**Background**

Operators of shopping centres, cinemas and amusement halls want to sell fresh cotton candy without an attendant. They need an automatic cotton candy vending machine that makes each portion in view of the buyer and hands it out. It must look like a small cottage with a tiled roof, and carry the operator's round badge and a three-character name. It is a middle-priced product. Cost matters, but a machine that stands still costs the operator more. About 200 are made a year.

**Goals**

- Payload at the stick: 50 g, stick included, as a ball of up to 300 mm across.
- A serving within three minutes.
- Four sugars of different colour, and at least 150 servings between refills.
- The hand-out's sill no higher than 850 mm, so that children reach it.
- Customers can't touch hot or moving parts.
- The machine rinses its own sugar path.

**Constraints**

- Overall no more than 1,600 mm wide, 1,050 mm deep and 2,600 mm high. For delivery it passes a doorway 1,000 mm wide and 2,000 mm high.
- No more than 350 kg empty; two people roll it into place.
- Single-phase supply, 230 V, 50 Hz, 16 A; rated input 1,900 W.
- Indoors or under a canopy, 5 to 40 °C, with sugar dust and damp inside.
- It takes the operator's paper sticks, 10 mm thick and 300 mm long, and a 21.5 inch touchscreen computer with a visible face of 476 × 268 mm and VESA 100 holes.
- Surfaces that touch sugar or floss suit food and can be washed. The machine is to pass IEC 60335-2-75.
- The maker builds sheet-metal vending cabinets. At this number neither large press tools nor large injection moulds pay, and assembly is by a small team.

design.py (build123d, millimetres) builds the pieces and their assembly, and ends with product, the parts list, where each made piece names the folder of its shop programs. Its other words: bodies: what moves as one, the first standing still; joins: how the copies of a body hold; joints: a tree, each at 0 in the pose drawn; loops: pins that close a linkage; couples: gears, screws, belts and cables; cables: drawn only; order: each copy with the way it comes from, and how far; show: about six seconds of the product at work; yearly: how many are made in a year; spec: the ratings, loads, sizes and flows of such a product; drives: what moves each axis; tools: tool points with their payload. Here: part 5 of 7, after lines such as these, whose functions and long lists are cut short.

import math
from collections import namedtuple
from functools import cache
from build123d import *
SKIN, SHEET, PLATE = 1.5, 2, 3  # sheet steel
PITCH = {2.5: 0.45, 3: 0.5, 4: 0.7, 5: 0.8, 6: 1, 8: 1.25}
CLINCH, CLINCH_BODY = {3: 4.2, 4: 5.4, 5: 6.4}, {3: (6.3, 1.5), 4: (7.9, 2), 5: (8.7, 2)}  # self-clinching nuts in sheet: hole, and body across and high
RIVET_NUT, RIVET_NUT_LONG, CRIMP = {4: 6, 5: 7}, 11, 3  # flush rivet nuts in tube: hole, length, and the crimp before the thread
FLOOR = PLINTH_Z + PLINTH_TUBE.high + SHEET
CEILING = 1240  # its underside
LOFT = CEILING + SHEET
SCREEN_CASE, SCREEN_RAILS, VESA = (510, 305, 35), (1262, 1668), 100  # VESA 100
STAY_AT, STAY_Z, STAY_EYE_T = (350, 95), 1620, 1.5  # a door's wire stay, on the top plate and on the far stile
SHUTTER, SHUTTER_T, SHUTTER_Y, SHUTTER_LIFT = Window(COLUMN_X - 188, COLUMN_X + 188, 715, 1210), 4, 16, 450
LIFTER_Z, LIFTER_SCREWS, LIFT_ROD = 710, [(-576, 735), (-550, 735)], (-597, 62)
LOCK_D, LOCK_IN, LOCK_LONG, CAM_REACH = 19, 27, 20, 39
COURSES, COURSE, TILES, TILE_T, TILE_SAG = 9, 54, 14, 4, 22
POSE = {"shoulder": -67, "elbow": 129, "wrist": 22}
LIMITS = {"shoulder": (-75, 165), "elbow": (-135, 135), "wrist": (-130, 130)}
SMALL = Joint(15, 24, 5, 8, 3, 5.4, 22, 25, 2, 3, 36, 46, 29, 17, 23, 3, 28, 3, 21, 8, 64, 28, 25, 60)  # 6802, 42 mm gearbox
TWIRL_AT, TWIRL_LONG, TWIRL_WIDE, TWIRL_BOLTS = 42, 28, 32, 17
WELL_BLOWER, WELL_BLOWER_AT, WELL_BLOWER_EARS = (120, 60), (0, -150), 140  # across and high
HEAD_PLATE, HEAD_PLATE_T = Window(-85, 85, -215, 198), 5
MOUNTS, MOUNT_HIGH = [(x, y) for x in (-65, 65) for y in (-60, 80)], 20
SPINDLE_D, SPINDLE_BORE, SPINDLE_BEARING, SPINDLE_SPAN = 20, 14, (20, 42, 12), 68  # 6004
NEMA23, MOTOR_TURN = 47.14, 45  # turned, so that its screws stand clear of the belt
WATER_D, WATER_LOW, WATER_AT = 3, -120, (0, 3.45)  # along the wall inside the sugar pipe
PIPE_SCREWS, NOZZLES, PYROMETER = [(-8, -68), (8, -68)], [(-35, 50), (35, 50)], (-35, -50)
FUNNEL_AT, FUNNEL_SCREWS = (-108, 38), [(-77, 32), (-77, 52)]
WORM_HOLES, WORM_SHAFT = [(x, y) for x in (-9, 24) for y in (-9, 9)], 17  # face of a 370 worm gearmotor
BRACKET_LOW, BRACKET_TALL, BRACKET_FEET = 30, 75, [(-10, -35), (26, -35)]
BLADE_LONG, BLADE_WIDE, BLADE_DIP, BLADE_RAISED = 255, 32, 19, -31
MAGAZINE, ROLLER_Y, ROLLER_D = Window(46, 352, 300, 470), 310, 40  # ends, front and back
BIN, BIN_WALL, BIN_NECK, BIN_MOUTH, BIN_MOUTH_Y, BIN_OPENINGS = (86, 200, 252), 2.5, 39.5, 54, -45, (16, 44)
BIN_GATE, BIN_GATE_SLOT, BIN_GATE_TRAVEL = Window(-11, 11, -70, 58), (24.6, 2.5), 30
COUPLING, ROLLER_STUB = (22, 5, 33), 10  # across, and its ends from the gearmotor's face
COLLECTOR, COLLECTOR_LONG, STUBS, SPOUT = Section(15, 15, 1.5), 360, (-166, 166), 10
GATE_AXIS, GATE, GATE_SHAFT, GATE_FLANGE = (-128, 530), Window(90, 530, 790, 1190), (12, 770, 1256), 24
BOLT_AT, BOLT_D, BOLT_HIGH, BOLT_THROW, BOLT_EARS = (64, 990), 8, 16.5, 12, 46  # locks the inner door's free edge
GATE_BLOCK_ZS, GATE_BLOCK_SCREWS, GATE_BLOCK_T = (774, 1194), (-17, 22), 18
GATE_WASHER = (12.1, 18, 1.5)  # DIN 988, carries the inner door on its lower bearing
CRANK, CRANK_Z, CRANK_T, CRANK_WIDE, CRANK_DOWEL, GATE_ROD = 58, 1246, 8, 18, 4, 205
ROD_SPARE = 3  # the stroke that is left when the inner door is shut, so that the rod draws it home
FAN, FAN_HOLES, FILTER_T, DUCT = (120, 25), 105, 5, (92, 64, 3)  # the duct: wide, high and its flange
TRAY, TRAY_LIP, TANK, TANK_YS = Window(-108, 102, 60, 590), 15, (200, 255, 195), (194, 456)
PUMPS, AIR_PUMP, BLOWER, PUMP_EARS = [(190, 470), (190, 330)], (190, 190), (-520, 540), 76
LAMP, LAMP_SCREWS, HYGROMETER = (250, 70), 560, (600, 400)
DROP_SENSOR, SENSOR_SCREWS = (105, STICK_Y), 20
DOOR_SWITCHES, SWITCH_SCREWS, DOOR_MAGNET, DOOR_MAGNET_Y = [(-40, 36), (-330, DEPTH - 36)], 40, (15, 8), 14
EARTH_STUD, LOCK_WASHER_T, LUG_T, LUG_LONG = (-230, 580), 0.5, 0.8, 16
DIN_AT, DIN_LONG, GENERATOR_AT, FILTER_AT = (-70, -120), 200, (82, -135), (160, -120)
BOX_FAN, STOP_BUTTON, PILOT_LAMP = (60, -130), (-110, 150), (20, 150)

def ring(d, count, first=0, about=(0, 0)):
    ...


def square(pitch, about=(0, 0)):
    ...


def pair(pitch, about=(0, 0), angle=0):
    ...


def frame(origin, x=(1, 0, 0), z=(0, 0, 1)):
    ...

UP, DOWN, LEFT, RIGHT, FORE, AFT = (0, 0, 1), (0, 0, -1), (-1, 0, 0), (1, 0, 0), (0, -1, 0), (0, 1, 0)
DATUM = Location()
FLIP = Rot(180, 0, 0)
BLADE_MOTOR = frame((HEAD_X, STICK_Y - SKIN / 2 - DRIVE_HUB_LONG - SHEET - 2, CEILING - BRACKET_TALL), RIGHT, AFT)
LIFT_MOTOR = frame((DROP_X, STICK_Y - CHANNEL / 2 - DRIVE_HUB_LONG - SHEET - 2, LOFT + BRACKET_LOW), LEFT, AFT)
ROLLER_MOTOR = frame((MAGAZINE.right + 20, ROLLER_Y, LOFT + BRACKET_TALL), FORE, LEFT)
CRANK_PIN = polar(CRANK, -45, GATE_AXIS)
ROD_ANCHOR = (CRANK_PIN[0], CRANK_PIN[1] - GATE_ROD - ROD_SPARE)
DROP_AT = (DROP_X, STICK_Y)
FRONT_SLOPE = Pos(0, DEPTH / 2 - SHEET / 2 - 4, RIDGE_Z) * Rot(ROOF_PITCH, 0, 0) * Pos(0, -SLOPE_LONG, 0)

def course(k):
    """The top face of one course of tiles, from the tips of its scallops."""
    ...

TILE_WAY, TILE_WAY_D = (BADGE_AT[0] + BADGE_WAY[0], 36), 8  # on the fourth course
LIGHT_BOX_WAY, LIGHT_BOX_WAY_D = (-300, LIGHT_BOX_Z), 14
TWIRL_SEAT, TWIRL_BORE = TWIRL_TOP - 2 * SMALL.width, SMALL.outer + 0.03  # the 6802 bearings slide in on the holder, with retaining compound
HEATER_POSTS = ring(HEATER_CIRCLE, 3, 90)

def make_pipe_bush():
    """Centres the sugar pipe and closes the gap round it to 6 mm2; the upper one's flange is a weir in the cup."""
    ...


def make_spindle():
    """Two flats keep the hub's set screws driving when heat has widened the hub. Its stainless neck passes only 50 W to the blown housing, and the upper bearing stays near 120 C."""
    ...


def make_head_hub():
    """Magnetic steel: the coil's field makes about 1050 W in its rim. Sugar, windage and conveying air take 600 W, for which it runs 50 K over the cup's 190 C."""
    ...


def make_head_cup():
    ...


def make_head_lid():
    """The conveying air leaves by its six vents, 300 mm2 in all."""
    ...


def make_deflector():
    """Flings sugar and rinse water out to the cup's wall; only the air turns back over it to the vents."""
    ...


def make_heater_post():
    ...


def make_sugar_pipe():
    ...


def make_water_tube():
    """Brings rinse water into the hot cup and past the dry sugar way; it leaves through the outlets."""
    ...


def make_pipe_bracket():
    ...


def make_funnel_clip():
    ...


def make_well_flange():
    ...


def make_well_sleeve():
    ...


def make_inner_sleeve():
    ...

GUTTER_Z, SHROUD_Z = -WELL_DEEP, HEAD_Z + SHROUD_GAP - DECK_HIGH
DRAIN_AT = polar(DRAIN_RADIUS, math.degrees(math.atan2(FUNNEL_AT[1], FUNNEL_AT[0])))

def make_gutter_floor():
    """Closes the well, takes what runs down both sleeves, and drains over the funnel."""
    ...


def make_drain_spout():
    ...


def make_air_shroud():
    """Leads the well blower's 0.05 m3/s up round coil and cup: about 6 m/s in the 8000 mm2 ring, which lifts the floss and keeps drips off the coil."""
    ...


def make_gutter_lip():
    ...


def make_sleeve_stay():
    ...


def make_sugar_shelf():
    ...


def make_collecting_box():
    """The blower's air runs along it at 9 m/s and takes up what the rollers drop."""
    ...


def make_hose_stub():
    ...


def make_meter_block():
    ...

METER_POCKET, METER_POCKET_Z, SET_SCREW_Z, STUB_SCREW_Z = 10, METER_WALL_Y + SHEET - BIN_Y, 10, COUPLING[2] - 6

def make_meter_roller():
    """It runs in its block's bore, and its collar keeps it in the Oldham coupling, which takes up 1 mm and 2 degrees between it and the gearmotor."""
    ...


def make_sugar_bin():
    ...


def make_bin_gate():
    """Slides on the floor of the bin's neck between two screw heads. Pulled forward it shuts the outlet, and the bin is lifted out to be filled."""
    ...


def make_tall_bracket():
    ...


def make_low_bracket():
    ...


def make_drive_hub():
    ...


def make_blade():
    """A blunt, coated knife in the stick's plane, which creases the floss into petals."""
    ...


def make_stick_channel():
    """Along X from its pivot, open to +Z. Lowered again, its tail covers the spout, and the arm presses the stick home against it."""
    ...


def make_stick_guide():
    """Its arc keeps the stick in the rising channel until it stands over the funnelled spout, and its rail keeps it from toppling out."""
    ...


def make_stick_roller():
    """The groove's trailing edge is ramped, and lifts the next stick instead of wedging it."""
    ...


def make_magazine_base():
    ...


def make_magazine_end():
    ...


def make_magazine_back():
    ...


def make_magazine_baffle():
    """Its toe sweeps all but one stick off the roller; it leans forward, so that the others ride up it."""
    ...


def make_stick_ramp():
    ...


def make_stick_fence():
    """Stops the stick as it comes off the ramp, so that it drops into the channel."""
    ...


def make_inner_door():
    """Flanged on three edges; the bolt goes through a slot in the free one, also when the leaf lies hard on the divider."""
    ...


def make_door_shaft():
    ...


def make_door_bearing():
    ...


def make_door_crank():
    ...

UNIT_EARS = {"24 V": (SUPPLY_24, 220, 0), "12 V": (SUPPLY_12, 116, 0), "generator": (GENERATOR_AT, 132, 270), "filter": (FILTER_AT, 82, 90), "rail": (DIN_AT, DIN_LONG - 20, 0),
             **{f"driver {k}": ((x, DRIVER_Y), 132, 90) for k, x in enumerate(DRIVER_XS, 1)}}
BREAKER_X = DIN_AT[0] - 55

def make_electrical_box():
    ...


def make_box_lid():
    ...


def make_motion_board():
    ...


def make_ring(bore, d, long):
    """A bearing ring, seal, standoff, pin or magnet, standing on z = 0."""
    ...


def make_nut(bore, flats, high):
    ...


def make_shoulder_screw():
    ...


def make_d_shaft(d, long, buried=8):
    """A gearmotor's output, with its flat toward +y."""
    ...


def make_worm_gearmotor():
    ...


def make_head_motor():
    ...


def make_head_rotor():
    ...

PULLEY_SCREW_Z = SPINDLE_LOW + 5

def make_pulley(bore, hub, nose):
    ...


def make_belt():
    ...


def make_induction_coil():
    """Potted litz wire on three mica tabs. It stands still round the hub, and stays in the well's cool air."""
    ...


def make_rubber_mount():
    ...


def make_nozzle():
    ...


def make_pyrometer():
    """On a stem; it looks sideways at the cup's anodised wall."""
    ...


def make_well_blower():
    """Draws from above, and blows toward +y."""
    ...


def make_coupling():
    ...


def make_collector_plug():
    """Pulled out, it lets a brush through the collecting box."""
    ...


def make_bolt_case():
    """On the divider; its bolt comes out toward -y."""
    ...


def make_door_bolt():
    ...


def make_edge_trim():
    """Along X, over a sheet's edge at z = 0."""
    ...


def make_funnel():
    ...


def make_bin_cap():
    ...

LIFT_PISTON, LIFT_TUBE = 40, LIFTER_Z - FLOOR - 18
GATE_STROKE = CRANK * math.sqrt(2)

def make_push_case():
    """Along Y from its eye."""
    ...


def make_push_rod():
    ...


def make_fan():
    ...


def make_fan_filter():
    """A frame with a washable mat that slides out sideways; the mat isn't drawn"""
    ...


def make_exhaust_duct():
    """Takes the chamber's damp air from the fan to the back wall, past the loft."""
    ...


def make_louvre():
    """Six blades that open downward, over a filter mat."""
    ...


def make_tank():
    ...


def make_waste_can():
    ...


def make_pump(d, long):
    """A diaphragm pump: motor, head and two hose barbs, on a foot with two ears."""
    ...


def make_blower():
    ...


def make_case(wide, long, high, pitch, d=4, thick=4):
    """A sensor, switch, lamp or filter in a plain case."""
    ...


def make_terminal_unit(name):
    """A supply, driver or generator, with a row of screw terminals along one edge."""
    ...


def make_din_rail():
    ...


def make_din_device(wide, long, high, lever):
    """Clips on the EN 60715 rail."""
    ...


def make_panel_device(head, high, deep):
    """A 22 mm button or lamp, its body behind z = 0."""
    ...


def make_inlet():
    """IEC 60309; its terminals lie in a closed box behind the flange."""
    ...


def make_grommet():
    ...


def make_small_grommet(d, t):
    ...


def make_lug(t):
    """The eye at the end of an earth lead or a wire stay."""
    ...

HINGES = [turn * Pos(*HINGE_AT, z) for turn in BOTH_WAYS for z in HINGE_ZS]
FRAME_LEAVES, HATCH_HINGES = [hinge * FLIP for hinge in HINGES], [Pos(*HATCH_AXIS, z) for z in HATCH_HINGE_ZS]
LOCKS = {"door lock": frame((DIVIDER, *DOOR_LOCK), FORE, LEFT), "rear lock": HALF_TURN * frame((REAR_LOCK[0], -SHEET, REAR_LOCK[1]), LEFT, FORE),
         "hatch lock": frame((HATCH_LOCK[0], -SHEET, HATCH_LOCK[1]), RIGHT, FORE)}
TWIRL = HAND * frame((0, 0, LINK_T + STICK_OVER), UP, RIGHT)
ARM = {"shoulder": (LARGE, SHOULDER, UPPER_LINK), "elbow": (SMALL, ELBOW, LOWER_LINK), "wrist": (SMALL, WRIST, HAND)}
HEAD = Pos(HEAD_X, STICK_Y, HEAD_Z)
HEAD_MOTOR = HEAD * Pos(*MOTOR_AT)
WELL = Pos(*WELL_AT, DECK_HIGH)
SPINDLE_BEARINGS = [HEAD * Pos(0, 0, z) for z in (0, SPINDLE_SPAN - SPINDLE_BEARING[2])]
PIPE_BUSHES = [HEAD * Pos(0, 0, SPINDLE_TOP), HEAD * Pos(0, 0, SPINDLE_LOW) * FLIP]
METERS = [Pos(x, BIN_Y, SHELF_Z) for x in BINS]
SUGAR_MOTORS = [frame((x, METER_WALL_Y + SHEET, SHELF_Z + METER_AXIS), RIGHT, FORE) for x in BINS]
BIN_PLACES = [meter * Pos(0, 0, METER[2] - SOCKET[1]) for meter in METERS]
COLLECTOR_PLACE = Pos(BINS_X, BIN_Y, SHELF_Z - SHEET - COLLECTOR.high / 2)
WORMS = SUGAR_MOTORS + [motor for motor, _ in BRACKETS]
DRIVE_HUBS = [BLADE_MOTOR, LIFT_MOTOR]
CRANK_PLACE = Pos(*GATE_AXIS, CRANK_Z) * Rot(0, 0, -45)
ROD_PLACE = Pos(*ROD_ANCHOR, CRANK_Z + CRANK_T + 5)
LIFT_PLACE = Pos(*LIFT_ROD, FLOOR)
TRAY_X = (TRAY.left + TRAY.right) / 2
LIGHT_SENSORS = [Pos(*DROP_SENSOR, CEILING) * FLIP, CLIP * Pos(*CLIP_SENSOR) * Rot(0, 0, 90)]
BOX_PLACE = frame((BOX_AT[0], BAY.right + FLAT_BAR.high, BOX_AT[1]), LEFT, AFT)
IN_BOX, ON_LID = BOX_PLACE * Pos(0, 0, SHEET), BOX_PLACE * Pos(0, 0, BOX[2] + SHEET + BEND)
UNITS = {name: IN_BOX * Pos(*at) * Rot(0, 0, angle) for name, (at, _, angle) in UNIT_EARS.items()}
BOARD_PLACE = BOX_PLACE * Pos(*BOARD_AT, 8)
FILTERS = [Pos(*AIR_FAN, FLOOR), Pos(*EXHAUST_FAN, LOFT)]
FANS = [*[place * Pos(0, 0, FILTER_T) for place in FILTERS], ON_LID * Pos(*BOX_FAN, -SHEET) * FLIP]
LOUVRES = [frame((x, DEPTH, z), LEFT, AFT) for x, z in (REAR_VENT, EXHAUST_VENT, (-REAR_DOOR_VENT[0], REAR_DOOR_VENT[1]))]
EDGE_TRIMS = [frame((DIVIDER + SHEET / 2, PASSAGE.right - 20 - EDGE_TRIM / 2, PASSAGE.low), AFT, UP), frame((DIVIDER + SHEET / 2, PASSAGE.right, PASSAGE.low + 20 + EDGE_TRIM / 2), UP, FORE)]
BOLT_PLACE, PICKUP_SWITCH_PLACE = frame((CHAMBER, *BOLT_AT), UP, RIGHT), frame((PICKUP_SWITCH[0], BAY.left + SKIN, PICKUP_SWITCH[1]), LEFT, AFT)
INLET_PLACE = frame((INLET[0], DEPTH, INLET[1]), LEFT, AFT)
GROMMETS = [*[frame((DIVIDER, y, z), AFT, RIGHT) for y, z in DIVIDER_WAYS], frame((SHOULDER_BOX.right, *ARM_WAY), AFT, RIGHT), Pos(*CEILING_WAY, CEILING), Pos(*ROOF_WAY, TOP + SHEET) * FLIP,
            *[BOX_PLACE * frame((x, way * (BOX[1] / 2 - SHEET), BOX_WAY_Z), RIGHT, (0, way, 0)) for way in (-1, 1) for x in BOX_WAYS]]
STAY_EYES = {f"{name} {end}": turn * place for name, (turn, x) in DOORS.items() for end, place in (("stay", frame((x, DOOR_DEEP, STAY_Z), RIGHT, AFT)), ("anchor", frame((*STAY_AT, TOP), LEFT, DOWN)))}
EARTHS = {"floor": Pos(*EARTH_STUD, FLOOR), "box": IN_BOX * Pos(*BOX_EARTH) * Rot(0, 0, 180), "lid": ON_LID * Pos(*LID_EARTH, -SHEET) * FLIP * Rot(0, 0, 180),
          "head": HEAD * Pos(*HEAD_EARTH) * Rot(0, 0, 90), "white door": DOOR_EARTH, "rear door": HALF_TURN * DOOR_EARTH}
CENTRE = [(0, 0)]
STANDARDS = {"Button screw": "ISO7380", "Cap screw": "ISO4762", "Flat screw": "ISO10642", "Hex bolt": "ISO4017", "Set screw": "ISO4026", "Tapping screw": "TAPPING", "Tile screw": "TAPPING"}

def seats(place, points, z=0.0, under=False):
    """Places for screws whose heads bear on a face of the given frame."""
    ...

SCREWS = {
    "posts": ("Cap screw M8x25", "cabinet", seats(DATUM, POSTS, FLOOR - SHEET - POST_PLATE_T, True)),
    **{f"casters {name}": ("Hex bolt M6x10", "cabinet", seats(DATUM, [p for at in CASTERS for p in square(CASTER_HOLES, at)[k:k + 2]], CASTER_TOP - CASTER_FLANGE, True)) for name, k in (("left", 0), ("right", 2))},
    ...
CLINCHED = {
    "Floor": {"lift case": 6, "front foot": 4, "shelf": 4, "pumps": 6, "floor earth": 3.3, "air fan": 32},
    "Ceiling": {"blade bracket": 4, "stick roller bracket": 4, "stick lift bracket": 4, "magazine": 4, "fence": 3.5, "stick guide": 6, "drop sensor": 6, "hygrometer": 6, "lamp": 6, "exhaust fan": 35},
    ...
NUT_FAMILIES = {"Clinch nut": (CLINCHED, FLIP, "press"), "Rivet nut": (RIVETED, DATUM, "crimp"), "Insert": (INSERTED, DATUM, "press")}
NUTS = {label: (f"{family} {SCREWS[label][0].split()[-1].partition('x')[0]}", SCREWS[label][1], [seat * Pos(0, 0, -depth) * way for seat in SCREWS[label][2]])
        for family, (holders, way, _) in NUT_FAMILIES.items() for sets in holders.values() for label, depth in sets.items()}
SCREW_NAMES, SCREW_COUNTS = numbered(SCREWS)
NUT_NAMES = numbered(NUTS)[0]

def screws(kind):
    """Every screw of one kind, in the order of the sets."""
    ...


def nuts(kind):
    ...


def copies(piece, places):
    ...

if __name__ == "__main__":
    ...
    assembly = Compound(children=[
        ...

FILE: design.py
        *copies(make_ring(27.2, *SPINDLE_BEARING[1:]), SPINDLE_BEARINGS),  # Spindle outer ring
        HEAD * make_spindle(),  # Spindle-1
        *copies(make_pipe_bush(), PIPE_BUSHES),  # Pipe bush
        HEAD * make_head_hub(),  # Head hub-1
        HEAD * make_head_cup(),  # Head cup-1
        HEAD * make_head_lid(),  # Head lid-1
        HEAD * make_deflector(),  # Deflector-1
        HEAD * make_induction_coil(),  # Induction coil-1
        *copies(make_heater_post(), seats(HEAD, HEATER_POSTS)),  # Heater post
        HEAD_MOTOR * Rot(0, 0, MOTOR_TURN) * make_head_motor(),  # Head motor-1
        HEAD_MOTOR * make_head_rotor(),  # Head rotor-1
        HEAD * make_pulley(SPINDLE_D, 32, True),  # Spindle pulley-1
        HEAD_MOTOR * make_pulley(8, 20, False),  # Motor pulley-1
        HEAD * make_belt(),  # Belt-1
        HEAD * make_sugar_pipe(),  # Sugar pipe-1
        HEAD * Pos(*WATER_AT) * make_water_tube(),  # Water tube-1
        HEAD * make_pipe_bracket(),  # Pipe bracket-1
        *copies(make_nozzle(), [HEAD * frame((x, y, 0), (x, y, 0)) for x, y in NOZZLES]),  # Nozzle
        HEAD * frame((*PYROMETER, 0), (*PYROMETER, 0)) * make_pyrometer(),  # Pyrometer-1
        *copies(make_nut(8, 13, 4), seats(HEAD, [*NOZZLES, PYROMETER], -HEAD_PLATE_T - 4)),  # Nozzle nut
        HEAD * Pos(*WELL_BLOWER_AT) * make_well_blower(),  # Well blower-1
        HEAD * make_funnel_clip(),  # Funnel clip-1
        HEAD * Pos(*FUNNEL_AT, SHEET) * make_funnel(),  # Funnel-1
        *copies(make_rubber_mount(), seats(HEAD, MOUNTS, -HEAD_PLATE_T - MOUNT_HIGH)),  # Rubber mount
        WELL * make_well_flange(),  # Well flange-1
        WELL * make_well_sleeve(),  # Well sleeve-1
        WELL * make_inner_sleeve(),  # Inner sleeve-1
        WELL * make_gutter_floor(),  # Gutter floor-1
        WELL * make_gutter_lip(),  # Gutter lip-1
        WELL * make_air_shroud(),  # Air shroud-1
        WELL * Pos(*DRAIN_AT, GUTTER_Z - SKIN) * make_drain_spout(),  # Drain spout-1
        *copies(make_sleeve_stay(), [WELL * Rot(0, 0, angle) for angle in (30, 150, 270)]),  # Sleeve stay

        DATUM * make_sugar_shelf(),  # Sugar shelf-1
        COLLECTOR_PLACE * make_collecting_box(),  # Collecting box-1
        *copies(make_collector_plug(), [COLLECTOR_PLACE * frame((way[0] * COLLECTOR_LONG / 2, 0, 0), AFT, way) for way in (LEFT, RIGHT)]),  # Collector plug
        *copies(make_hose_stub(), [COLLECTOR_PLACE * frame((x, COLLECTOR.wide / 2, 0), RIGHT, AFT) for x in STUBS]),  # Hose stub
        *copies(make_meter_block(), METERS),  # Meter block
        *copies(make_meter_roller(), SUGAR_MOTORS),  # Meter roller
        *copies(make_coupling(), SUGAR_MOTORS),  # Coupling
        *copies(make_sugar_bin(), BIN_PLACES),  # Sugar bin
        *copies(make_bin_gate(), BIN_PLACES),  # Bin gate
        *copies(make_bin_cap(), [place * Pos(0, BIN_MOUTH_Y, BIN[2]) for place in BIN_PLACES]),  # Bin cap
        *copies(make_worm_gearmotor(), WORMS),  # Worm gearmotor
        *copies(make_d_shaft(6, WORM_SHAFT), WORMS),  # Worm output
        *copies(make_tall_bracket(), [BLADE_MOTOR, ROLLER_MOTOR]),  # Tall bracket
        LIFT_MOTOR * make_low_bracket(),  # Low bracket-1
        *copies(make_drive_hub(), DRIVE_HUBS),  # Drive hub
        BLADE_MOTOR * Rot(0, 0, 180 - BLADE_DIP) * make_blade(),  # Blade-1
        Pos(*DROP_AT, LOFT + BRACKET_LOW) * make_stick_channel(),  # Stick channel-1
        Pos(*DROP_AT, LOFT) * make_stick_guide(),  # Stick guide-1
        ROLLER_MOTOR * make_stick_roller(),  # Stick roller-1
        DATUM * make_magazine_base(),  # Magazine base-1
        *copies(make_magazine_end(), [Pos(MAGAZINE.left - SHEET, 0), Pos(MAGAZINE.right, 0)]),  # Magazine end
        DATUM * make_magazine_back(),  # Magazine back-1
        DATUM * make_magazine_baffle(),  # Magazine baffle-1
        DATUM * make_stick_ramp(),  # Stick ramp-1
        DATUM * make_stick_fence(),  # Stick fence-1
        DATUM * make_inner_door(),  # Inner door-1
        BOLT_PLACE * make_bolt_case(),  # Bolt case-1
        BOLT_PLACE * make_door_bolt(),  # Door bolt-1
        *copies(make_edge_trim(), EDGE_TRIMS),  # Edge trim
        CRANK_PLACE * Pos(0, 0, -CRANK_Z) * make_door_shaft(),  # Door shaft-1
        *copies(make_door_bearing(), [Pos(*GATE_AXIS, z) for z in GATE_BLOCK_ZS]),  # Door bearing
        Pos(*GATE_AXIS, GATE_BLOCK_ZS[0] + GATE_BLOCK_T) * make_ring(*GATE_WASHER),  # Thrust washer-1
        CRANK_PLACE * make_door_crank(),  # Door crank-1
        CRANK_PLACE * frame((0, CRANK_WIDE / 2, CRANK_T / 2), RIGHT, FORE) * make_ring(0, CRANK_DOWEL, CRANK_WIDE),  # Crank pin-1
        ROD_PLACE * make_push_case(),  # Push case-1
        ROD_PLACE * Pos(0, ROD_SPARE) * make_push_rod(),  # Push rod-1
        *copies(make_shoulder_screw(), seats(DATUM, [ROD_ANCHOR, CRANK_PIN], CRANK_Z + CRANK_T)),  # Shoulder screw

        *copies(make_fan(), FANS),  # Fan
        *copies(make_fan_filter(), FILTERS),  # Fan filter
        FANS[1] * Pos(0, 0, FAN[1]) * make_exhaust_duct(),  # Exhaust duct-1
        *copies(make_louvre(), LOUVRES),  # Louvre
        Pos(TRAY_X, TANK_YS[0], FLOOR + SKIN) * make_tank(),  # Tank-1
        Pos(TRAY_X, TANK_YS[1], FLOOR + SKIN) * make_waste_can(),  # Waste can-1
        *copies(make_pump(36, 90), seats(DATUM, PUMPS, FLOOR)),  # Water pump
        Pos(*AIR_PUMP, FLOOR) * make_pump(44, 100),  # Air pump-1
        Pos(*BLOWER, FLOOR) * make_blower(),  # Blower-1
        Pos(*LAMP, CEILING) * FLIP * make_case(LAMP_SCREWS - 14, 24, 12, LAMP_SCREWS),  # Chamber light-1
        *copies(make_case(12, 16, 22, SENSOR_SCREWS, 3), LIGHT_SENSORS),  # Light sensor
        Pos(*HYGROMETER, CEILING) * FLIP * make_case(12, 30, 16, SENSOR_SCREWS, 3),  # Humidity sensor-1
        *copies(make_case(28, 14, 13, SWITCH_SCREWS), [*seats(DATUM, DOOR_SWITCHES, FLOOR), PICKUP_SWITCH_PLACE]),  # Door switch
        INLET_PLACE * make_inlet(),  # Mains inlet-1
        *copies(make_grommet(), GROMMETS),  # Grommet
        frame((LIGHT_BOX_WAY[0], 0, LIGHT_BOX_WAY[1]), RIGHT, AFT) * make_small_grommet(LIGHT_BOX_WAY_D, SKIN),  # Small grommet-1
        FRONT_SLOPE * course(3) * Pos(*TILE_WAY, -TILE_T) * make_small_grommet(TILE_WAY_D, TILE_T),  # Roof grommet-1
        *copies(make_ring(4.3, 8, LOCK_WASHER_T), [*EARTHS.values(), *seats(HEAD, PIPE_SCREWS, -HEAD_PLATE_T - PLATE, True)]),  # Lock washer
        *copies(make_lug(LUG_T), [place * Pos(0, 0, LOCK_WASHER_T) for place in EARTHS.values()]),  # Earth lug
        *copies(make_lug(STAY_EYE_T), STAY_EYES.values()),  # Stay eye
        BOX_PLACE * make_electrical_box(),  # Electrical box-1
        BOX_PLACE * make_box_lid(),  # Box lid-1
        BOARD_PLACE * make_motion_board(),  # Motion board-1
        UNITS["24 V"] * make_terminal_unit("24 V"),  # Drive supply-1
        UNITS["12 V"] * make_terminal_unit("12 V"),  # Logic supply-1
        *copies(make_terminal_unit("driver 1"), [UNITS[f"driver {k}"] for k in (1, 2, 3)]),  # Stepper driver
        UNITS["driver 4"] * make_terminal_unit("driver 4"),  # Head driver-1
        UNITS["generator"] * make_terminal_unit("generator"),  # Induction generator-1
        UNITS["filter"] * make_case(66, 50, 36, UNIT_EARS["filter"][1]),  # Mains filter-1
        UNITS["rail"] * make_din_rail(),  # DIN rail-1
        IN_BOX * Pos(BREAKER_X, DIN_AT[1]) * make_din_device(36, 84, 78, True),  # Breaker-1
        IN_BOX * Pos(BREAKER_X + 42, DIN_AT[1]) * make_din_device(36, 84, 70, False),  # Contactor-1
        IN_BOX * Pos(BREAKER_X + 129, DIN_AT[1]) * make_din_device(18, 60, 48, False),  # Arm relay-1
        IN_BOX * Pos(BREAKER_X + 92, DIN_AT[1]) * make_din_device(50, 60, 48, False),  # Terminal block-1
        ON_LID * Pos(*STOP_BUTTON) * make_panel_device(40, 24, 45),  # Stop button-1
        ON_LID * Pos(*PILOT_LAMP) * make_panel_device(28, 15, 40),  # Pilot lamp-1
        *copies(make_nut(22, 28, 6), seats(ON_LID, [STOP_BUTTON, PILOT_LAMP], -SHEET - 6)),  # Panel nut

        *screws("Button screw M3x4"),  # Button screw M3x4
        *screws("Button screw M3x6"),  # Button screw M3x6
        *screws("Button screw M3x8"),  # Button screw M3x8
        *screws("Button screw M3x12"),  # Button screw M3x12
        *screws("Button screw M4x6"),  # Button screw M4x6
        *screws("Button screw M4x8"),  # Button screw M4x8
        *screws("Button screw M4x10"),  # Button screw M4x10
        *screws("Button screw M4x12"),  # Button screw M4x12
        *screws("Button screw M4x20"),  # Button screw M4x20
        *screws("Cap screw M2.5x6"),  # Cap screw M2.5x6
        *screws("Cap screw M3x16"),  # Cap screw M3x16
        *screws("Cap screw M3x30"),  # Cap screw M3x30
        *screws("Cap screw M4x6"),  # Cap screw M4x6
        *screws("Cap screw M4x8"),  # Cap screw M4x8
        *screws("Cap screw M4x10"),  # Cap screw M4x10
        *screws("Cap screw M4x25"),  # Cap screw M4x25
        *screws("Cap screw M4x30"),  # Cap screw M4x30
        *screws("Cap screw M4x35"),  # Cap screw M4x35
        *screws("Cap screw M4x40"),  # Cap screw M4x40
        *screws("Cap screw M5x10"),  # Cap screw M5x10
        *screws("Cap screw M5x12"),  # Cap screw M5x12
        *screws("Cap screw M5x16"),  # Cap screw M5x16
        *screws("Cap screw M5x40"),  # Cap screw M5x40
        *screws("Cap screw M6x12"),  # Cap screw M6x12
        *screws("Cap screw M8x25"),  # Cap screw M8x25
        *screws("Flat screw M3x12"),  # Flat screw M3x12
        *screws("Flat screw M3x16"),  # Flat screw M3x16
        *screws("Flat screw M3x25"),  # Flat screw M3x25
        *screws("Flat screw M4x12"),  # Flat screw M4x12
        *screws("Flat screw M5x16"),  # Flat screw M5x16
        *screws("Flat screw M5x25"),  # Flat screw M5x25
        *screws("Hex bolt M4x10"),  # Hex bolt M4x10
        *screws("Hex bolt M4x12"),  # Hex bolt M4x12
        *screws("Hex bolt M6x10"),  # Hex bolt M6x10
        *screws("Set screw M3x4"),  # Set screw M3x4
        *screws("Set screw M4x6"),  # Set screw M4x6
        *screws("Set screw M4x8"),  # Set screw M4x8
        *screws("Tapping screw 4.2x13"),  # Tapping screw 4.2x13
        *screws("Tile screw 4.2x13"),  # Tile screw 4.2x13
        *nuts("Clinch nut M3"),  # Clinch nut M3
        *nuts("Clinch nut M4"),  # Clinch nut M4

        *nuts("Clinch nut M5"),  # Clinch nut M5
        *nuts("Insert M4"),  # Insert M4
        *nuts("Rivet nut M4"),  # Rivet nut M4
        *nuts("Rivet nut M5"),  # Rivet nut M5
    ])


# ================================================================ product
PINK, PURPLE, WHITE = "#f2aed8 paint", "#b23cb4 paint", "#e6ecf4 paint"
NAVY, CREAM, STEEL, BLACK = "#173c5a paint", "#f0e6c4 plastic", "stainless steel", "black plastic"
TUBE_STEEL, SHEET_STEEL, STAINLESS, ALLOY, ACETAL = "mild steel S235", "steel DC01", "stainless steel 304", "aluminium 6061-T6", "acetal (POM)"

MADE = [
    (TUBE_STEEL, PINK, "Plinth rail, Plinth side, Plinth cross, Step front, Step side, Caster plate, Post plate, Front upright, Upright, Hinge upright, Head rail, Rail leg, Box rail, Keeper, Rod anchor, Rear stile, "
                       "Rear hinge stile, Guide stile, Clip arm, Clip post, Purlin, Sign purlin"),
    (TUBE_STEEL, WHITE, "Stile, Hinge stile, Window rail, Screen rail"),
    (TUBE_STEEL, PURPLE, "Ledge rail, Right ledge, Left ledge"),
    (TUBE_STEEL, "zinc steel", "Door crank"),
    (SHEET_STEEL, PINK, "Floor, Side skin, Rear skin, Divider, Top plate, Pickup bay, Deck, Ceiling, Shoulder box, Shoulder box side, Tank tray, Rear door, Pink front, Hatch, "
                        "Front fascia, Rear fascia, Gable, Ridge crest, Chimney half, Electrical box, Box lid"),
    (SHEET_STEEL, WHITE, "White front, Door catch, Glass clamp"),
    (SHEET_STEEL, PURPLE, "Sign leg"),
    (SHEET_STEEL, "zinc steel", "Screen bracket, Door lifter, Tall bracket, Low bracket"),
    (STAINLESS, STEEL, "Lock plate, Shoulder shaft, Joint shaft, Head plate, Spindle, Heater post, Sugar pipe, Water tube, Pipe bracket, Funnel clip, Sugar shelf, Collecting box, Bin gate, Hose stub, "
                       "Drive hub, Stick channel, Magazine base, Magazine end, Magazine back, Magazine baffle, Stick ramp, Stick fence, Inner door, Door shaft"),
    (STAINLESS, PINK, "Well flange"),
    (STAINLESS, "dark grey paint", "Well sleeve, Inner sleeve, Sleeve stay, Gutter floor, Gutter lip, Air shroud, Drain spout, Blade"),
    ("steel C45", "nickel", "Head hub"),
    (TUBE_STEEL, "blackened steel", "Shoulder inner spacer, Joint inner spacer, Spindle inner spacer"),
    ("PTFE", "white plastic", "Pipe bush"),
    ("stainless spring steel 301", STEEL, "Grip spring, Lock cam"),
    (STAINLESS, STEEL, "Cushion spring"),
    (ALLOY, NAVY, "Upper arm, Forearm, Hand plate"),
    (ALLOY, "#6d6f7c paint", "Stick holder"),
    (ALLOY, PINK, "Shoulder plate"),
    (ALLOY, "aluminium", "Shoulder housing, Joint housing, Shoulder spacer, Joint spacer, Twirl housing, Spindle housing, Spindle spacer, Head cup, Head lid, Deflector"),
    (ACETAL, "white plastic", "Shutter guide, Pickup clip, Meter block, Meter roller, Stick roller, Door bearing"),
    ("ABS", CREAM, "Drive cover"),
    ("PA12", CREAM, "Hand cover, Stick guide"),
    ("PA12", "#173c5a plastic", "Shoulder cap, Elbow cap"),
    ("ABS", PURPLE, "Post, Plaque shell, Right eave, Left eave, Payment shell, Chimney cap, Sign board, Badge back"),
    ("ABS", "white plastic", "Trim boss"),
    ("ASA", "#c983d2 plastic", "Eave course, Odd course, Even course, Sign course, Cable course, Purlin course, Ridge course"),
    ("ASA", "#f2aed8 plastic", "Eave board, Barge board"),
    ("acrylic", PURPLE, "Light box shell, Badge shell"),  # opal, masked under the face
    ("acrylic", "#e9edf6 plastic", "Plaque face, Payment face, Light box face, First character, Second character, Third character"),
    ("acrylic", "#eeb2dc plastic", "Badge face"),
    ("PC", "#b79aa8 plastic", "Pickup door"),
    ("PP", "#e4e8ee plastic", "Sugar bin"),
    ("rubber EPDM", "#59607a plastic", "Glass bed, Arm rest"),
    ("foam", "#59607a plastic", "Window gasket, Ridge seal, Door seal, Sill seal"),  # closed-cell EPDM
    ("FR4", "green", "Motion board"),
]
SHARED = {"Rear stile": "stile", "Rear hinge stile": "hinge_stile"}


def tapped(points, d, start, end, pitch=None, male=False):
    return [{"male": male, "d": d, "pitch": pitch or PITCH[d], "from": [x, y, start], "to": [x, y, end]} for x, y in points]


def unit(name, finish, grams, **more):
    return {"bought": name, "finish": finish, "grams": grams, **more}


def geared_stepper(name, rating, grams):
    joint, title = ARM[name][0], name.capitalize()
    tip = joint.pilot_high + joint.reach
    return {f"{title} motor": unit(rating, BLACK, grams[0]),
            f"{title} gearbox": unit(rating, "aluminium", grams[1], threads=tapped(ring(joint.bolt_circle, 4, 45), joint.bolt, 0, -2.6 * joint.bolt)),
            f"{title} output": unit(rating, "steel", grams[2], threads=tapped(CENTRE, joint.bolt, tip, tip - 12))}


def cross_thread(d, z, inner, outer):
    return [{"male": False, "d": d, "pitch": PITCH[d], "from": [outer, 0, z], "to": [inner, 0, z]}]


CASTER, HINGE, LOCK = "levelling caster GD-60F, 250 kg", "concealed weld-on hinge, 32 long", "cam lock 19 x 20, quarter turn"
TWIRL_DRIVE, WORM_DRIVE = "25 mm geared DC motor 24 V 8 W, 10:1, 600 rpm, with encoder", "370 DC motor with worm gearbox 24 V 6 W, 20 rpm, 1 N m, with 12-bit absolute angle sensor on its output"
HEAD_DRIVE = "57 mm brushless motor 24 V 200 W, 5000 rpm, with Hall sensors"
LIFT_DRIVE, PUSH_DRIVE = "linear actuator 24 V 15 W, 450 stroke, 50 N, with end switches", "linear actuator 24 V 10 W, 85 stroke, 100 N, with end switches"
BOLT_DRIVE = "solenoid bolt lock 24 V 8 W, 12 throw, spring-locked, holds 1000 N, with monitoring contact"
HOT_BEARING = "ball bearing 6004-2Z/C5, 20 x 42 x 12, for 200 C, with food-grade PFPE grease"
BOUGHT = {
    "Caster": unit(CASTER, "#ecebe0 paint", 620), "Caster wheel": unit(CASTER, BLACK, 90), "Caster foot": unit(CASTER, "black rubber", 130), "Caster thumbwheel": unit(CASTER, "#b4483c plastic", 40),
    "Hinge leaf": unit("door leaf of a security cabinet hinge, 40 x 18 x 4", STEEL, 24), "Frame leaf": unit("blind frame leaf of a security cabinet hinge, 40 x 18 x 4", STEEL, 25),
    "Hinge pin": unit("knurled hinge pin 5 x 70, headless", STEEL, 11), "Cam washer": unit("large washer ISO 7093 M4", STEEL, 0.8),
    "Front stud": {"bought": "STUD M4x40", "finish": PINK}, "Front nut": {"bought": "ISO4032 M4", "finish": STEEL},
    "Bolt case": unit(BOLT_DRIVE, "zinc steel", 130), "Door bolt": unit(BOLT_DRIVE, STEEL, 16),
    "Light curtain": unit("slim light curtain 5 V, sender or receiver, 24 beams, self-adhesive", BLACK, 60),
    "Edge trim": unit("edge trim for 2 mm sheet, 170 long", "black rubber", 8, material="rubber EPDM"),
    "Hatch lug": unit(HINGE, PINK, 35, material=TUBE_STEEL), "Hatch neck": unit(HINGE, PINK, 50, material=TUBE_STEEL),
    "Lock barrel": unit(LOCK, "chrome", 28, threads=tapped(CENTRE, LOCK_D, 0, 0.2 - LOCK_LONG, 1, True)),
    "Lock plug": unit(LOCK, "dark grey paint", 20, threads=tapped(CENTRE, 4, 0.2 - LOCK_LONG - SHEET, 7 - LOCK_LONG - SHEET)),
    "Lock nut": unit("lock nut M19x1", "zinc steel", 5, threads=tapped(CENTRE, LOCK_D, 0, 4, 1)),
    "Window glass": unit("toughened glass 680 x 558 x 5", "clear", 4740, material="glass"),
    "Touchscreen": unit("21.5 inch open-frame touchscreen computer with 4G, 12 V 36 W", "#0c3a5e plastic", 4600, threads=tapped(square(VESA), 4, -SHEET - SCREEN_CASE[2], 8 - SHEET - SCREEN_CASE[2])),
    "Scanner": unit("payment code scanner 5 V 2 W", "#39424e plastic", 120), "Speaker": unit("boxed speaker 4 ohm 3 W", BLACK, 70),
    "Standoff": {"bought": "STANDOFF M3x8", "finish": WHITE}, "Door magnet": {"bought": "MAGNET 15x8"}, "Home magnet": {"bought": "MAGNET 4x2"},
    "Stop pin": {"bought": "ISO2338 6x12"}, "Crank pin": {"bought": "ISO2338 4x18"}, "Thrust washer": unit("shim washer DIN 988 12x18x1.5", STEEL, 1.6),
    "Lift case": unit(LIFT_DRIVE, "aluminium", 1050), "Lift rod": unit(LIFT_DRIVE, STEEL, 300, threads=tapped(CENTRE, 6, LIFTER_Z - FLOOR, LIFTER_Z - FLOOR - 14)),
    "Push case": unit(PUSH_DRIVE, "aluminium", 320), "Push rod": unit(PUSH_DRIVE, STEEL, 70),
    "Shoulder screw": unit("shoulder screw ISO 7379 8x10 M6", "blackened steel", 11, threads=tapped(CENTRE, 6, 0, -11, male=True)),
    "Light strip": unit("LED strip 12 V 9 W, self-adhesive", "white plastic", 30), "Badge strip": unit("LED strip 12 V 2 W, self-adhesive", "white plastic", 6),
    **{f"{size} {part} ring": {"bought": f"BEARING {number}"} for size, number in (("Large", 6805), ("Small", 6802)) for part in ("inner", "outer")},
    "Spindle inner ring": unit(HOT_BEARING, "steel", 21), "Spindle outer ring": unit(HOT_BEARING, "steel", 48),
    "Large lip seal": unit("shaft lip seal 28x35x4", "black rubber", 2, material="rubber NBR"), "Small lip seal": unit("shaft lip seal 17x23x3", "black rubber", 1, material="rubber NBR"),
    **geared_stepper("shoulder", "57 mm closed-loop stepper 24 V 3 A, 1.9 N m, with absolute multi-turn encoder, 1.5 N m power-off brake and planetary gearbox 20:1", (1450, 900, 60)),
    **geared_stepper("elbow", "42 mm closed-loop stepper 24 V 1.7 A, 0.45 N m, with absolute multi-turn encoder, 0.4 N m power-off brake and planetary gearbox 20:1", (430, 270, 15)),
    **geared_stepper("wrist", "42 mm closed-loop stepper 24 V 1.2 A, 0.25 N m, with absolute multi-turn encoder and planetary gearbox 20:1", (200, 270, 15)),
    "Large sleeve": unit("spacer M5 x 9", "zinc steel", 4), "Small sleeve": unit("spacer M3 x 11", "zinc steel", 1.7),
    "Home sensor": unit("Hall home sensor 5 mm, 5 V", STEEL, 4),
    "Twirl motor": unit(TWIRL_DRIVE, "zinc steel", 88, threads=tapped(pair(TWIRL_BOLTS), 2.5, 0, -5)), "Twirl output": unit(TWIRL_DRIVE, "steel", 3),
    "Stick": unit("paper stick 10 x 300", "#f6f0ea plastic", 12, material="card", prop=True),
    "Induction coil": unit("potted induction coil 1200 W, 87 bore, with thermostat and thermal fuse", "dark grey paint", 260),
    "Pyrometer": unit("infrared thermometer 5 V, to 380 C, on an M8 stem", STEEL, 40, threads=tapped(CENTRE, 8, 0, -12, male=True)),
    "Well blower": unit("centrifugal blower 24 V 40 W, 180 m3/h at 250 Pa", BLACK, 420),
    "Coupling": unit("Oldham coupling 22 x 28, bores 6 and 10", "aluminium", 22,
                     threads=[{"male": False, "d": 4, "pitch": PITCH[4], "from": [0, COUPLING[0] / 2, z], "to": [0, d / 2, z]} for z, d in ((SET_SCREW_Z, 6), (STUB_SCREW_Z, ROLLER_STUB))]),
    "Collector plug": unit("ribbed plug for 15 x 15 tube, food grade", "white plastic", 2, material="LDPE"),
    "Head motor": unit(HEAD_DRIVE, BLACK, 1130, threads=tapped(square(NEMA23), 4, 0, 10)), "Head rotor": unit(HEAD_DRIVE, "steel", 22),
    "Spindle pulley": unit("toothed pulley HTD 30-5M-15, bore 20", "aluminium", 85, threads=cross_thread(4, PULLEY_SCREW_Z, 10, 16)),
    "Motor pulley": unit("toothed pulley HTD 30-5M-15, bore 8", "aluminium", 90, threads=cross_thread(4, PULLEY_SCREW_Z, 4, 10)),
    "Belt": unit("toothed belt HTD 450-5M-15", "black rubber", 25, material="rubber CR"),
    "Nozzle": unit("spray lance with side outlet, M8 bulkhead, 6 mm push-fit", STEEL, 25, threads=tapped(CENTRE, 8, 0, -12, male=True)), "Nozzle nut": {"bought": "ISO4035 M8", "finish": STEEL},
    "Funnel": unit("stainless funnel 70", STEEL, 38),
    "Rubber mount": unit("vibration mount 20 x 20, M5 male-female", "black rubber", 16, threads=tapped(CENTRE, 5, 0, -12, male=True) + tapped(CENTRE, 5, MOUNT_HIGH, MOUNT_HIGH - 7)),
    "Bin cap": unit("loose dust cap 55", "white plastic", 10, material="LDPE"),
    "Worm gearmotor": unit(WORM_DRIVE, "zinc steel", 160, threads=tapped(WORM_HOLES, 3, 0, -6)), "Worm output": unit(WORM_DRIVE, "steel", 6),
    "Fan": unit("fan 120 x 25, 24 V 5 W", BLACK, 160), "Tank": unit("water can 8 L with cap", "white plastic", 420, material="HDPE"),
    "Waste can": unit("water can 5 L with cap", "white plastic", 320, material="HDPE"), "Fan filter": unit("filter frame with mat for a 120 fan", BLACK, 25),
    "Exhaust duct": unit("flat duct elbow 92 x 64 with a flange for a 120 fan", "white plastic", 160, material="PVC"), "Louvre": unit("filter louvre 160 x 160, IP54", "light grey plastic", 120),
    "Water pump": unit("diaphragm water pump 24 V 8 W on rubber feet", BLACK, 150), "Air pump": unit("diaphragm air pump 24 V 12 W on rubber feet", BLACK, 260),
    "Blower": unit("high-pressure blower 24 V 45 W with driver and intake filter", BLACK, 190), "Chamber light": unit("sealed LED bar 12 V 8 W", "white plastic", 150),
    "Light sensor": unit("diffuse light sensor 5 V", BLACK, 10), "Humidity sensor": unit("humidity and temperature sensor 5 V", "white plastic", 8),
    "Hatch switch": unit("slim reed door switch 12 V 1 A, self-adhesive", BLACK, 10),
    "Arm relay": unit("relay with two make contacts 24 V DC 10 A, 12 V coil, rail clip", "light grey plastic", 60),
    "Door switch": unit("reed door switch 12 V 1 A", BLACK, 15), "Mains inlet": unit("IEC 60309 inlet 250 V 16 A, IP44, with closed terminal box", "blue plastic", 130),
    "Grommet": unit("grommet for a 50 mm hole", "black rubber", 6, material="rubber EPDM"),
    "Small grommet": unit("grommet for a 14 mm hole", "black rubber", 1, material="rubber EPDM"),
    "Stay eye": unit("swaged eye M4 on 2 mm wire rope", STEEL, 1.5),
    "Roof grommet": unit("sealing grommet for an 8 mm hole and a 5 mm cable", "black rubber", 0.5, material="rubber EPDM"),
    **{f"Rivet nut M{d}": unit(f"flush-head rivet nut M{d}", "zinc steel", d / 3, threads=tapped(CENTRE, d, -CRIMP, -RIVET_NUT_LONG)) for d in RIVET_NUT},
    **{f"Clinch nut M{d}": {"bought": f"CLINCH M{d}", "finish": PINK} for d in CLINCH}, "Insert M4": {"bought": "INSERT M4x8"},
    "Lock washer": unit("serrated lock washer DIN 6798 A 4.3", "zinc steel", 0.2), "Earth lug": unit("ring terminal M4, 2.5 mm2", "brass", 1),
    "Drive supply": unit("power supply 230 V to 24 V 21 A 500 W", "aluminium", 760), "Logic supply": unit("power supply 230 V to 12 V 8.5 A 100 W", "aluminium", 340),
    "Stepper driver": unit("closed-loop stepper driver 24 V 5 A, RS-485, with brake output", BLACK, 280), "Head driver": unit("brushless motor driver 24 V 15 A", BLACK, 230),
    "Induction generator": unit("induction heating generator 230 V 1200 W on its sink, 24 V control input", BLACK, 420), "Mains filter": unit("mains filter 250 V 16 A", "zinc steel", 160),
    "DIN rail": unit("EN 60715 rail 35 x 7.5 x 200", "zinc steel", 70), "Breaker": unit("circuit breaker 230 V 16 A with 30 mA residual-current trip, rail clip", "white plastic", 190),
    "Contactor": unit("contactor 230 V 25 A, 12 V coil, rail clip", "light grey plastic", 220), "Terminal block": unit("fused terminal blocks, rail clip", "grey plastic", 110),
    "Stop button": unit("emergency stop button 22 mm, 2 NC", "red plastic", 50, threads=tapped(CENTRE, 22, 0, -12, 1, True)),
    "Pilot lamp": unit("pilot lamp 22 mm 12 V", "red plastic", 18, threads=tapped(CENTRE, 22, 0, -12, 1, True)),
    "Panel nut": unit("panel nut M22x1", BLACK, 3, threads=tapped(CENTRE, 22, 0, 6, 1)),
    **{kind: {"bought": f"{STANDARDS[family]} {size}", "finish": PURPLE if family == "Tile screw" else STEEL} for kind in SCREW_COUNTS for family, _, size in [kind.rpartition(" ")]},
}
PIECES = {name: {"folder": SHARED.get(name, name.lower().replace(" ", "_")), "material": material, "finish": finish} for material, finish, names in MADE for name in names.split(", ")} | BOUGHT
PIECES["Grip spring"]["flexible"] = PIECES["Cushion spring"]["flexible"] = True


def named(text):
    """'Floor, Post 1 2' stands for Floor-1, Post-1 and Post-2."""
    names = []
    for item in text.split(", "):
        words = item.split()
        numbers = [w for w in words if w.isdigit()] or ["1"]
        names += [f"{' '.join(w for w in words if not w.isdigit())}-{k}" for k in numbers]
    return names


BODIES = {
    "cabinet": "Floor",
    "upper arm": "Upper arm, Shoulder shaft, Shoulder output, Shoulder inner spacer, Large sleeve, Large inner ring 1 2, Shoulder cap, Home magnet 1, Stop pin 3 4 5, Joint housing 1, Joint spacer 1, Small outer ring 1 2, "
                 "Small lip seal 1, Elbow gearbox, Elbow motor, Drive cover 1, Home sensor 2",
    "forearm": "Forearm, Joint shaft 1, Elbow output, Joint inner spacer 1, Small sleeve 1, Small inner ring 1 2, Elbow cap, Home magnet 2, Stop pin 6 7 8, Joint housing 2, Joint spacer 2, Small outer ring 3 4, Small lip seal 2, "
               "Wrist gearbox, Wrist motor, Drive cover 2, Home sensor 3",
    "hand": "Hand plate, Joint shaft 2, Wrist output, Joint inner spacer 2, Small sleeve 2, Small inner ring 3 4, Home magnet 3, Stop pin 9, Twirl housing, Twirl motor, Small outer ring 5 6, Hand cover",
    "holder": "Stick holder, Twirl output, Small inner ring 5 6, Grip spring, Cushion spring, Stick",
    "head": "Spindle, Spindle inner ring 1 2, Spindle inner spacer, Pipe bush 1 2, Head hub, Head cup, Head lid, Deflector, Spindle pulley",
    "head rotor": "Head rotor, Motor pulley",
    **{f"sugar roller {k}": f"Meter roller {k}, Coupling {k}, Worm output {k}" for k in (1, 2, 3, 4)},
    **{f"bin gate {k}": f"Bin gate {k}" for k in (1, 2, 3, 4)},
    "door bolt": "Door bolt",
    "blade": "Blade, Drive hub 1, Worm output 5",
    "stick roller": "Stick roller, Worm output 6",
    "stick lift": "Stick channel, Drive hub 2, Worm output 7",
    "inner door": "Inner door, Door shaft, Thrust washer, Door crank, Crank pin, Shoulder screw 2",
    "push case": "Push case",
    "push rod": "Push rod",
    "pickup door": "Pickup door, Door lifter, Lift rod, Door magnet 3",
    "white door": "White front, Stile, Hinge stile, Window rail 1 2, Screen rail 1 2, Door catch, Window gasket, Window glass, Glass bed 1 2 3, Glass clamp 1 2, Touchscreen, Screen bracket, Scanner, Speaker 1 2, "
                  "Standoff 1 2, Sill seal 1 2, Hinge leaf 1 2 3, Hinge pin 1 2 3, Door magnet 1, Lock washer 5, Earth lug 5, Stay eye 1",
    "rear door": "Rear door, Rear stile, Rear hinge stile, Louvre 3, Hinge leaf 4 5 6, Hinge pin 4 5 6, Lock barrel 2, Lock nut 2, Lock plate 1, Door magnet 2, Lock washer 6, Earth lug 6, Stay eye 3",
    "hatch": "Hatch, Hatch neck 1 2, Lock barrel 3, Lock nut 3, Lock plate 2, Door magnet 4",
    **{name: f"Lock plug {k}, Lock cam {k}, Cam washer {k}" for k, name in enumerate(LOCKS, 1)},
}


def joins(kind, *pairs):
    """Each copy before the colon is joined to each one after it."""
    return [[a, b, kind] for text in pairs for a in named(text.split(": ")[0]) for b in named(text.split(": ")[1])]


def shared_out(holders, names):
    return [(holders[k * len(holders) // len(names)], name) for k, name in enumerate(names)]


# Each slope of the roof: its courses from the eave up, its eave board and its barge boards.
TILED = [("Eave course 1, Odd course 1, Sign course, Cable course, Even course 1, Odd course 2, Even course 2, Odd course 3, Ridge course 1", "Eave board 1", "Barge board 1 2"),
         ("Eave course 2, Odd course 4, Purlin course, Odd course 5, Even course 3, Odd course 6, Even course 4, Odd course 7, Ridge course 2", "Eave board 2", "Barge board 3 4")]

JOINS = [
    # MIG seams on the tubes, stitch welds on the sheets; the welded mitres of plinth, step and ledge are sanded round before coating
    *joins("weld", "Plinth rail 1 2: Plinth side 1 2, Plinth cross", "Step side 1 2: Step front, Plinth rail 1", "Caster plate 1 2: Step front", "Caster plate 1: Step side 1", "Caster plate 2: Step side 2",
           "Post plate 1 2: Step front, Plinth rail 1", "Post plate 1: Step side 1", "Post plate 2: Step side 2", "Pickup bay: Clip arm, Clip post", "Clip arm: Clip post",
           "Pink front: Hatch lug 1 2", "Hatch: Hatch neck 1 2",
           "Caster plate 3: Plinth rail 1, Plinth side 1", "Caster plate 4: Plinth rail 2, Plinth side 1", "Caster plate 5: Plinth rail 2, Plinth cross", "Caster plate 6: Plinth rail 2, Plinth side 2",
           "Floor: Plinth rail 1 2, Plinth side 1 2, Step front, Front upright 1 2, Upright 1 2, Hinge upright 1 2, Rail leg 1 2 3 4, Tank tray, Divider", "Head rail 1: Rail leg 1 2", "Head rail 2: Rail leg 3 4",
           "Divider: Front upright 2, Upright 1, Deck, Ceiling, Pickup bay, Shoulder box, Keeper 1 2", "Shoulder box side: Shoulder box, Divider", "Shoulder box: Rear skin", "Rod anchor: Ceiling", "Box rail 1 2: Pickup bay",
           "Side skin 1: Upright 2, Hinge upright 1, Deck, Ceiling", "Side skin 2: Front upright 1, Hinge upright 2, Pickup bay, Clip arm", "Rear skin: Upright 1 2, Deck, Ceiling, Keeper 3",
           "Top plate: Front upright 1 2, Upright 1 2, Hinge upright 1 2", "White front: Stile, Hinge stile", "Stile, Hinge stile: Window rail 1 2, Screen rail 1 2", "Stile: Door catch",
           "Rear door: Rear stile, Rear hinge stile", "Pink front: Guide stile 1 2, Keeper 4", "Ledge rail 1 2: Right ledge, Left ledge", "Front fascia: Ledge rail 1, Gable 1 2",
           "Rear fascia: Ledge rail 2, Gable 1 2", "Gable 1: Right ledge", "Gable 2: Left ledge", "Gable 1 2: Sign purlin, Purlin 1 2 3, Ridge crest", "Ridge crest: Chimney half 1 2 3 4",
           "Chimney half 1: Chimney half 2", "Chimney half 3: Chimney half 4"),
    # TIG on the stainless pieces
    *joins("weld", "Well sleeve: Well flange", "Sleeve stay 1 2 3: Well sleeve, Inner sleeve", "Gutter floor: Well sleeve, Gutter lip, Air shroud, Drain spout",
           "Sugar pipe: Pipe bracket, Water tube", "Collecting box: Sugar shelf, Hose stub 1 2",
           "Magazine end 1 2: Magazine base, Magazine back, Magazine baffle, Stick ramp", "Blade: Drive hub 1", "Stick channel: Drive hub 2", "Inner door: Door shaft"),
    *joins("glue", "Plaque shell: Trim boss 1 2 3 4", "Payment shell: Payment face, Trim boss 5 6", "Light box shell: Light box face, Trim boss 7 8 9 10",
           "Badge shell: Badge face, Trim boss 11 12", "Badge back: Badge strip 1 2", "Front fascia: Light strip 1 2", "Sign board: First character, Second character, Third character",
           "Window gasket: White front, Window glass", "Window rail 1: Glass bed 1", "Window glass: Glass bed 2 3", "White front: Door magnet 1", "Rear door: Door magnet 2",
           "Shoulder plate: Home sensor 1", "Upper arm: Home sensor 2, Home magnet 1", "Forearm: Home sensor 3, Home magnet 2",
           "Hand plate: Home magnet 3", "Deck: Arm rest", "Ridge crest: Ridge seal 1 2", "Twirl housing: Small outer ring 5 6", "Door lifter: Door magnet 3", "Pink front: Light curtain 1 2, Hatch switch", "Hatch: Door magnet 4",
           "Divider: Door seal 1, Edge trim 1 2", "Hinge upright 1: Door seal 2", "Hinge upright 2: Door seal 3", "White front: Sill seal 1 2"),
    *[join for courses, eave, barges in TILED for strips in [courses.split(", ")]
      for join in joins("glue", f"{courses}: {barges}", f"{strips[0]}: {eave}", *[f"{low}: {high}" for low, high in zip(strips, strips[1:])])],
    *joins("press", "White front: Standoff 1 2", "Electrical box: Standoff 3 4 5 6 7 8", "Shoulder plate: Stop pin 1 2, Large lip seal", "Upper arm: Stop pin 3 4 5, Small lip seal 1",
           "Forearm: Stop pin 6 7 8, Small lip seal 2", "Hand plate: Stop pin 9", "Shoulder shaft: Large inner ring 1 2", "Pink front: Front stud 1 2 3 4", "Collecting box: Collector plug 1 2",
           "Joint shaft 1: Small inner ring 1 2", "Joint shaft 2: Small inner ring 3 4", "Stick holder: Small inner ring 5 6", "Spindle: Spindle inner ring 1 2, Pipe bush 1 2", "Crank pin: Door crank",
           *[f"Hinge pin {k}: Hinge leaf {k}" for k in range(1, len(HINGES) + 1)]),
    *[[holder, nut, kind] for holders, _, kind in NUT_FAMILIES.values() for text, sets in holders.items() for label in sets for holder, nut in shared_out(named(text), NUT_NAMES[label])],
    *joins("clamp", "Stick: Grip spring", "DIN rail: Breaker, Contactor, Terminal block, Arm relay"), ["Cushion spring-1", *SCREW_NAMES["grip spring"], "clamp"],
    *joins("snap", "Divider: Grommet 1 2 3 4", "Shoulder box side: Grommet 5", "Ceiling: Grommet 6", "Top plate: Grommet 7", "Electrical box: Grommet 8 9 10 11",
           "Front fascia: Small grommet", "Cable course: Roof grommet"),
    *joins("rests", "Tank, Waste can: Tank tray", "Funnel: Funnel clip", *[f"Sugar bin {k}: Meter block {k}" for k in (1, 2, 3, 4)], *[f"Bin cap {k}: Sugar bin {k}" for k in (1, 2, 3, 4)]),
]


def point(place, x=0.0, y=0.0, z=0.0):
    return [round(v, 3) for v in (place * Pos(x, y, z)).position]


def heading(place, x=0.0, y=0.0, z=1.0):
    return [round(v, 5) for v in (place * Pos(x, y, z)).position - place.position]


def hinge(name, on, place, span=None, moves=None, **more):
    return {"name": name, "type": "hinge", "on": on, "moves": moves or name, "at": point(place), "axis": heading(place), **({"range": span} if span else {}), **more}


def arm_joint(name, on, moves, **more):
    return hinge(name, on, ARM[name][1], [limit - POSE[name] for limit in LIMITS[name]], moves, **more)


def door_hinge(name, place, angle, lock, **more):
    return hinge(name, "cabinet", place, [0, angle], after={lock: 90}, **more)


GATE_OPEN, DOOR_SWING = round(GATE_STROKE, 2), 134
GATE_FREE = {"door bolt": BOLT_THROW, "blade": BLADE_RAISED}
JOINTS = [
    arm_joint("shoulder", "cabinet", "upper arm", after={**GATE_FREE, "inner door rod": GATE_OPEN}), arm_joint("elbow", "upper arm", "forearm"), arm_joint("wrist", "forearm", "hand"),
    hinge("twirl", "hand", TWIRL * Pos(0, 0, TWIRL_SEAT + SMALL.width), moves="holder"),
    hinge("head", "cabinet", HEAD), hinge("head rotor", "cabinet", HEAD_MOTOR),
    *[hinge(f"sugar roller {k}", "cabinet", motor) for k, motor in enumerate(SUGAR_MOTORS, 1)],
    hinge("blade", "cabinet", BLADE_MOTOR * FLIP, [BLADE_RAISED, 75]), hinge("stick roller", "cabinet", ROLLER_MOTOR), hinge("stick lift", "cabinet", LIFT_MOTOR * FLIP, [0, 90]),
    hinge("inner door", "cabinet", Pos(*GATE_AXIS, GATE.low), [0, 90]), hinge("push case", "cabinet", ROD_PLACE, [-6, 1]),
    {"name": "inner door rod", "type": "slide", "on": "push case", "moves": "push rod", "at": point(ROD_PLACE, 0, 160), "axis": AFT, "range": [0, GATE_OPEN], "after": GATE_FREE},
    {"name": "door bolt", "type": "slide", "on": "cabinet", "moves": "door bolt", "at": point(BOLT_PLACE, 0, -10, BOLT_HIGH), "axis": FORE, "range": [0, BOLT_THROW]},
    *[{"name": f"bin gate {k}", "type": "slide", "on": "cabinet", "moves": f"bin gate {k}", "at": point(place, 0, 0, BIN_WALL + SHEET / 2), "axis": FORE, "range": [0, BIN_GATE_TRAVEL]}
      for k, place in enumerate(BIN_PLACES, 1)],
    {"name": "pickup door", "type": "slide", "on": "cabinet", "moves": "pickup door", "at": point(LIFT_PLACE, 0, 0, LIFT_TUBE), "axis": UP, "range": [0, SHUTTER_LIFT]},
    # The range is where a door's edge would meet the side skin; its wire stay takes it before that, at about 110 degrees
    door_hinge("white door", HINGES[1], DOOR_SWING, "door lock"), door_hinge("rear door", HINGES[4], DOOR_SWING, "rear lock"),
    door_hinge("hatch", HATCH_HINGES[0] * FLIP, 72, "hatch lock"),
    # With the key out
    *[hinge(name, on, LOCKS[name], [0, 90], holds_by="hand") for name, on in zip(LOCKS, ("cabinet", "rear door", "hatch"))],
]


def drive(joint, by, rated, peak, speed, **more):
    return {"joint": joint, "by": named(by), "rated": rated, "peak": peak, "speed": speed, **more}


DRIVEN = [
    drive("shoulder", "Shoulder motor, Shoulder output", 20, 34, 60, brake=True), drive("elbow", "Elbow motor, Elbow output", 6, 8, 90, brake=True),
    drive("wrist", "Wrist motor, Wrist output", 3.2, 4.4, 120),
    drive("twirl", "Twirl motor, Twirl output", 0.1, 0.3, 3600), drive("head", "Head motor, Head rotor", 0.38, 0.6, 30000),
    *[drive(name, f"Worm gearmotor {k}, Worm output {k}", 1, 2.5, 120) for k, name in enumerate([*[f"sugar roller {n}" for n in (1, 2, 3, 4)], "blade", "stick roller", "stick lift"], 1)],
    drive("inner door rod", "Push case, Push rod", 100, 150, 28), drive("pickup door", "Lift case, Lift rod", 45, 50, 100),
    drive("door bolt", "Bolt case, Door bolt", 5, 10, 200),
]


# ---------------------------------------------------------------- order of assembly
def move(way, far, place=DATUM):
    return [round(far * v, 3) for v in heading(place, *way)]


def put(text, *moves):
    """One step; the moves lead from the piece's place outward."""
    return {"put": [text] if text.startswith("@") else named(text), "path": list(moves) or [move(UP, 100)]}


def fasten(*labels, then=()):
    steps = []
    for label in labels:
        kind, _, places = SCREWS[label]
        steps.append({"put": SCREW_NAMES[label], "path": [move(UP, float(kind.rpartition("x")[2]) + 2, places[0]), *then]})
    return steps


def group(name, steps, *moves):
    """Built aside, then put in as one."""
    return [{"group": name, "steps": steps}, put(f"@{name}", *moves)]


def set_nuts(holders, text):
    return [{"put": NUT_NAMES[label], "path": [move(UP, 15, NUTS[label][2][0])]} for label in holders[text]]


def clinched(name, *moves):
    """A sheet comes with its clinch nuts pressed in."""
    return group(name.lower(), [put(name), *set_nuts(CLINCHED, name)], *moves)
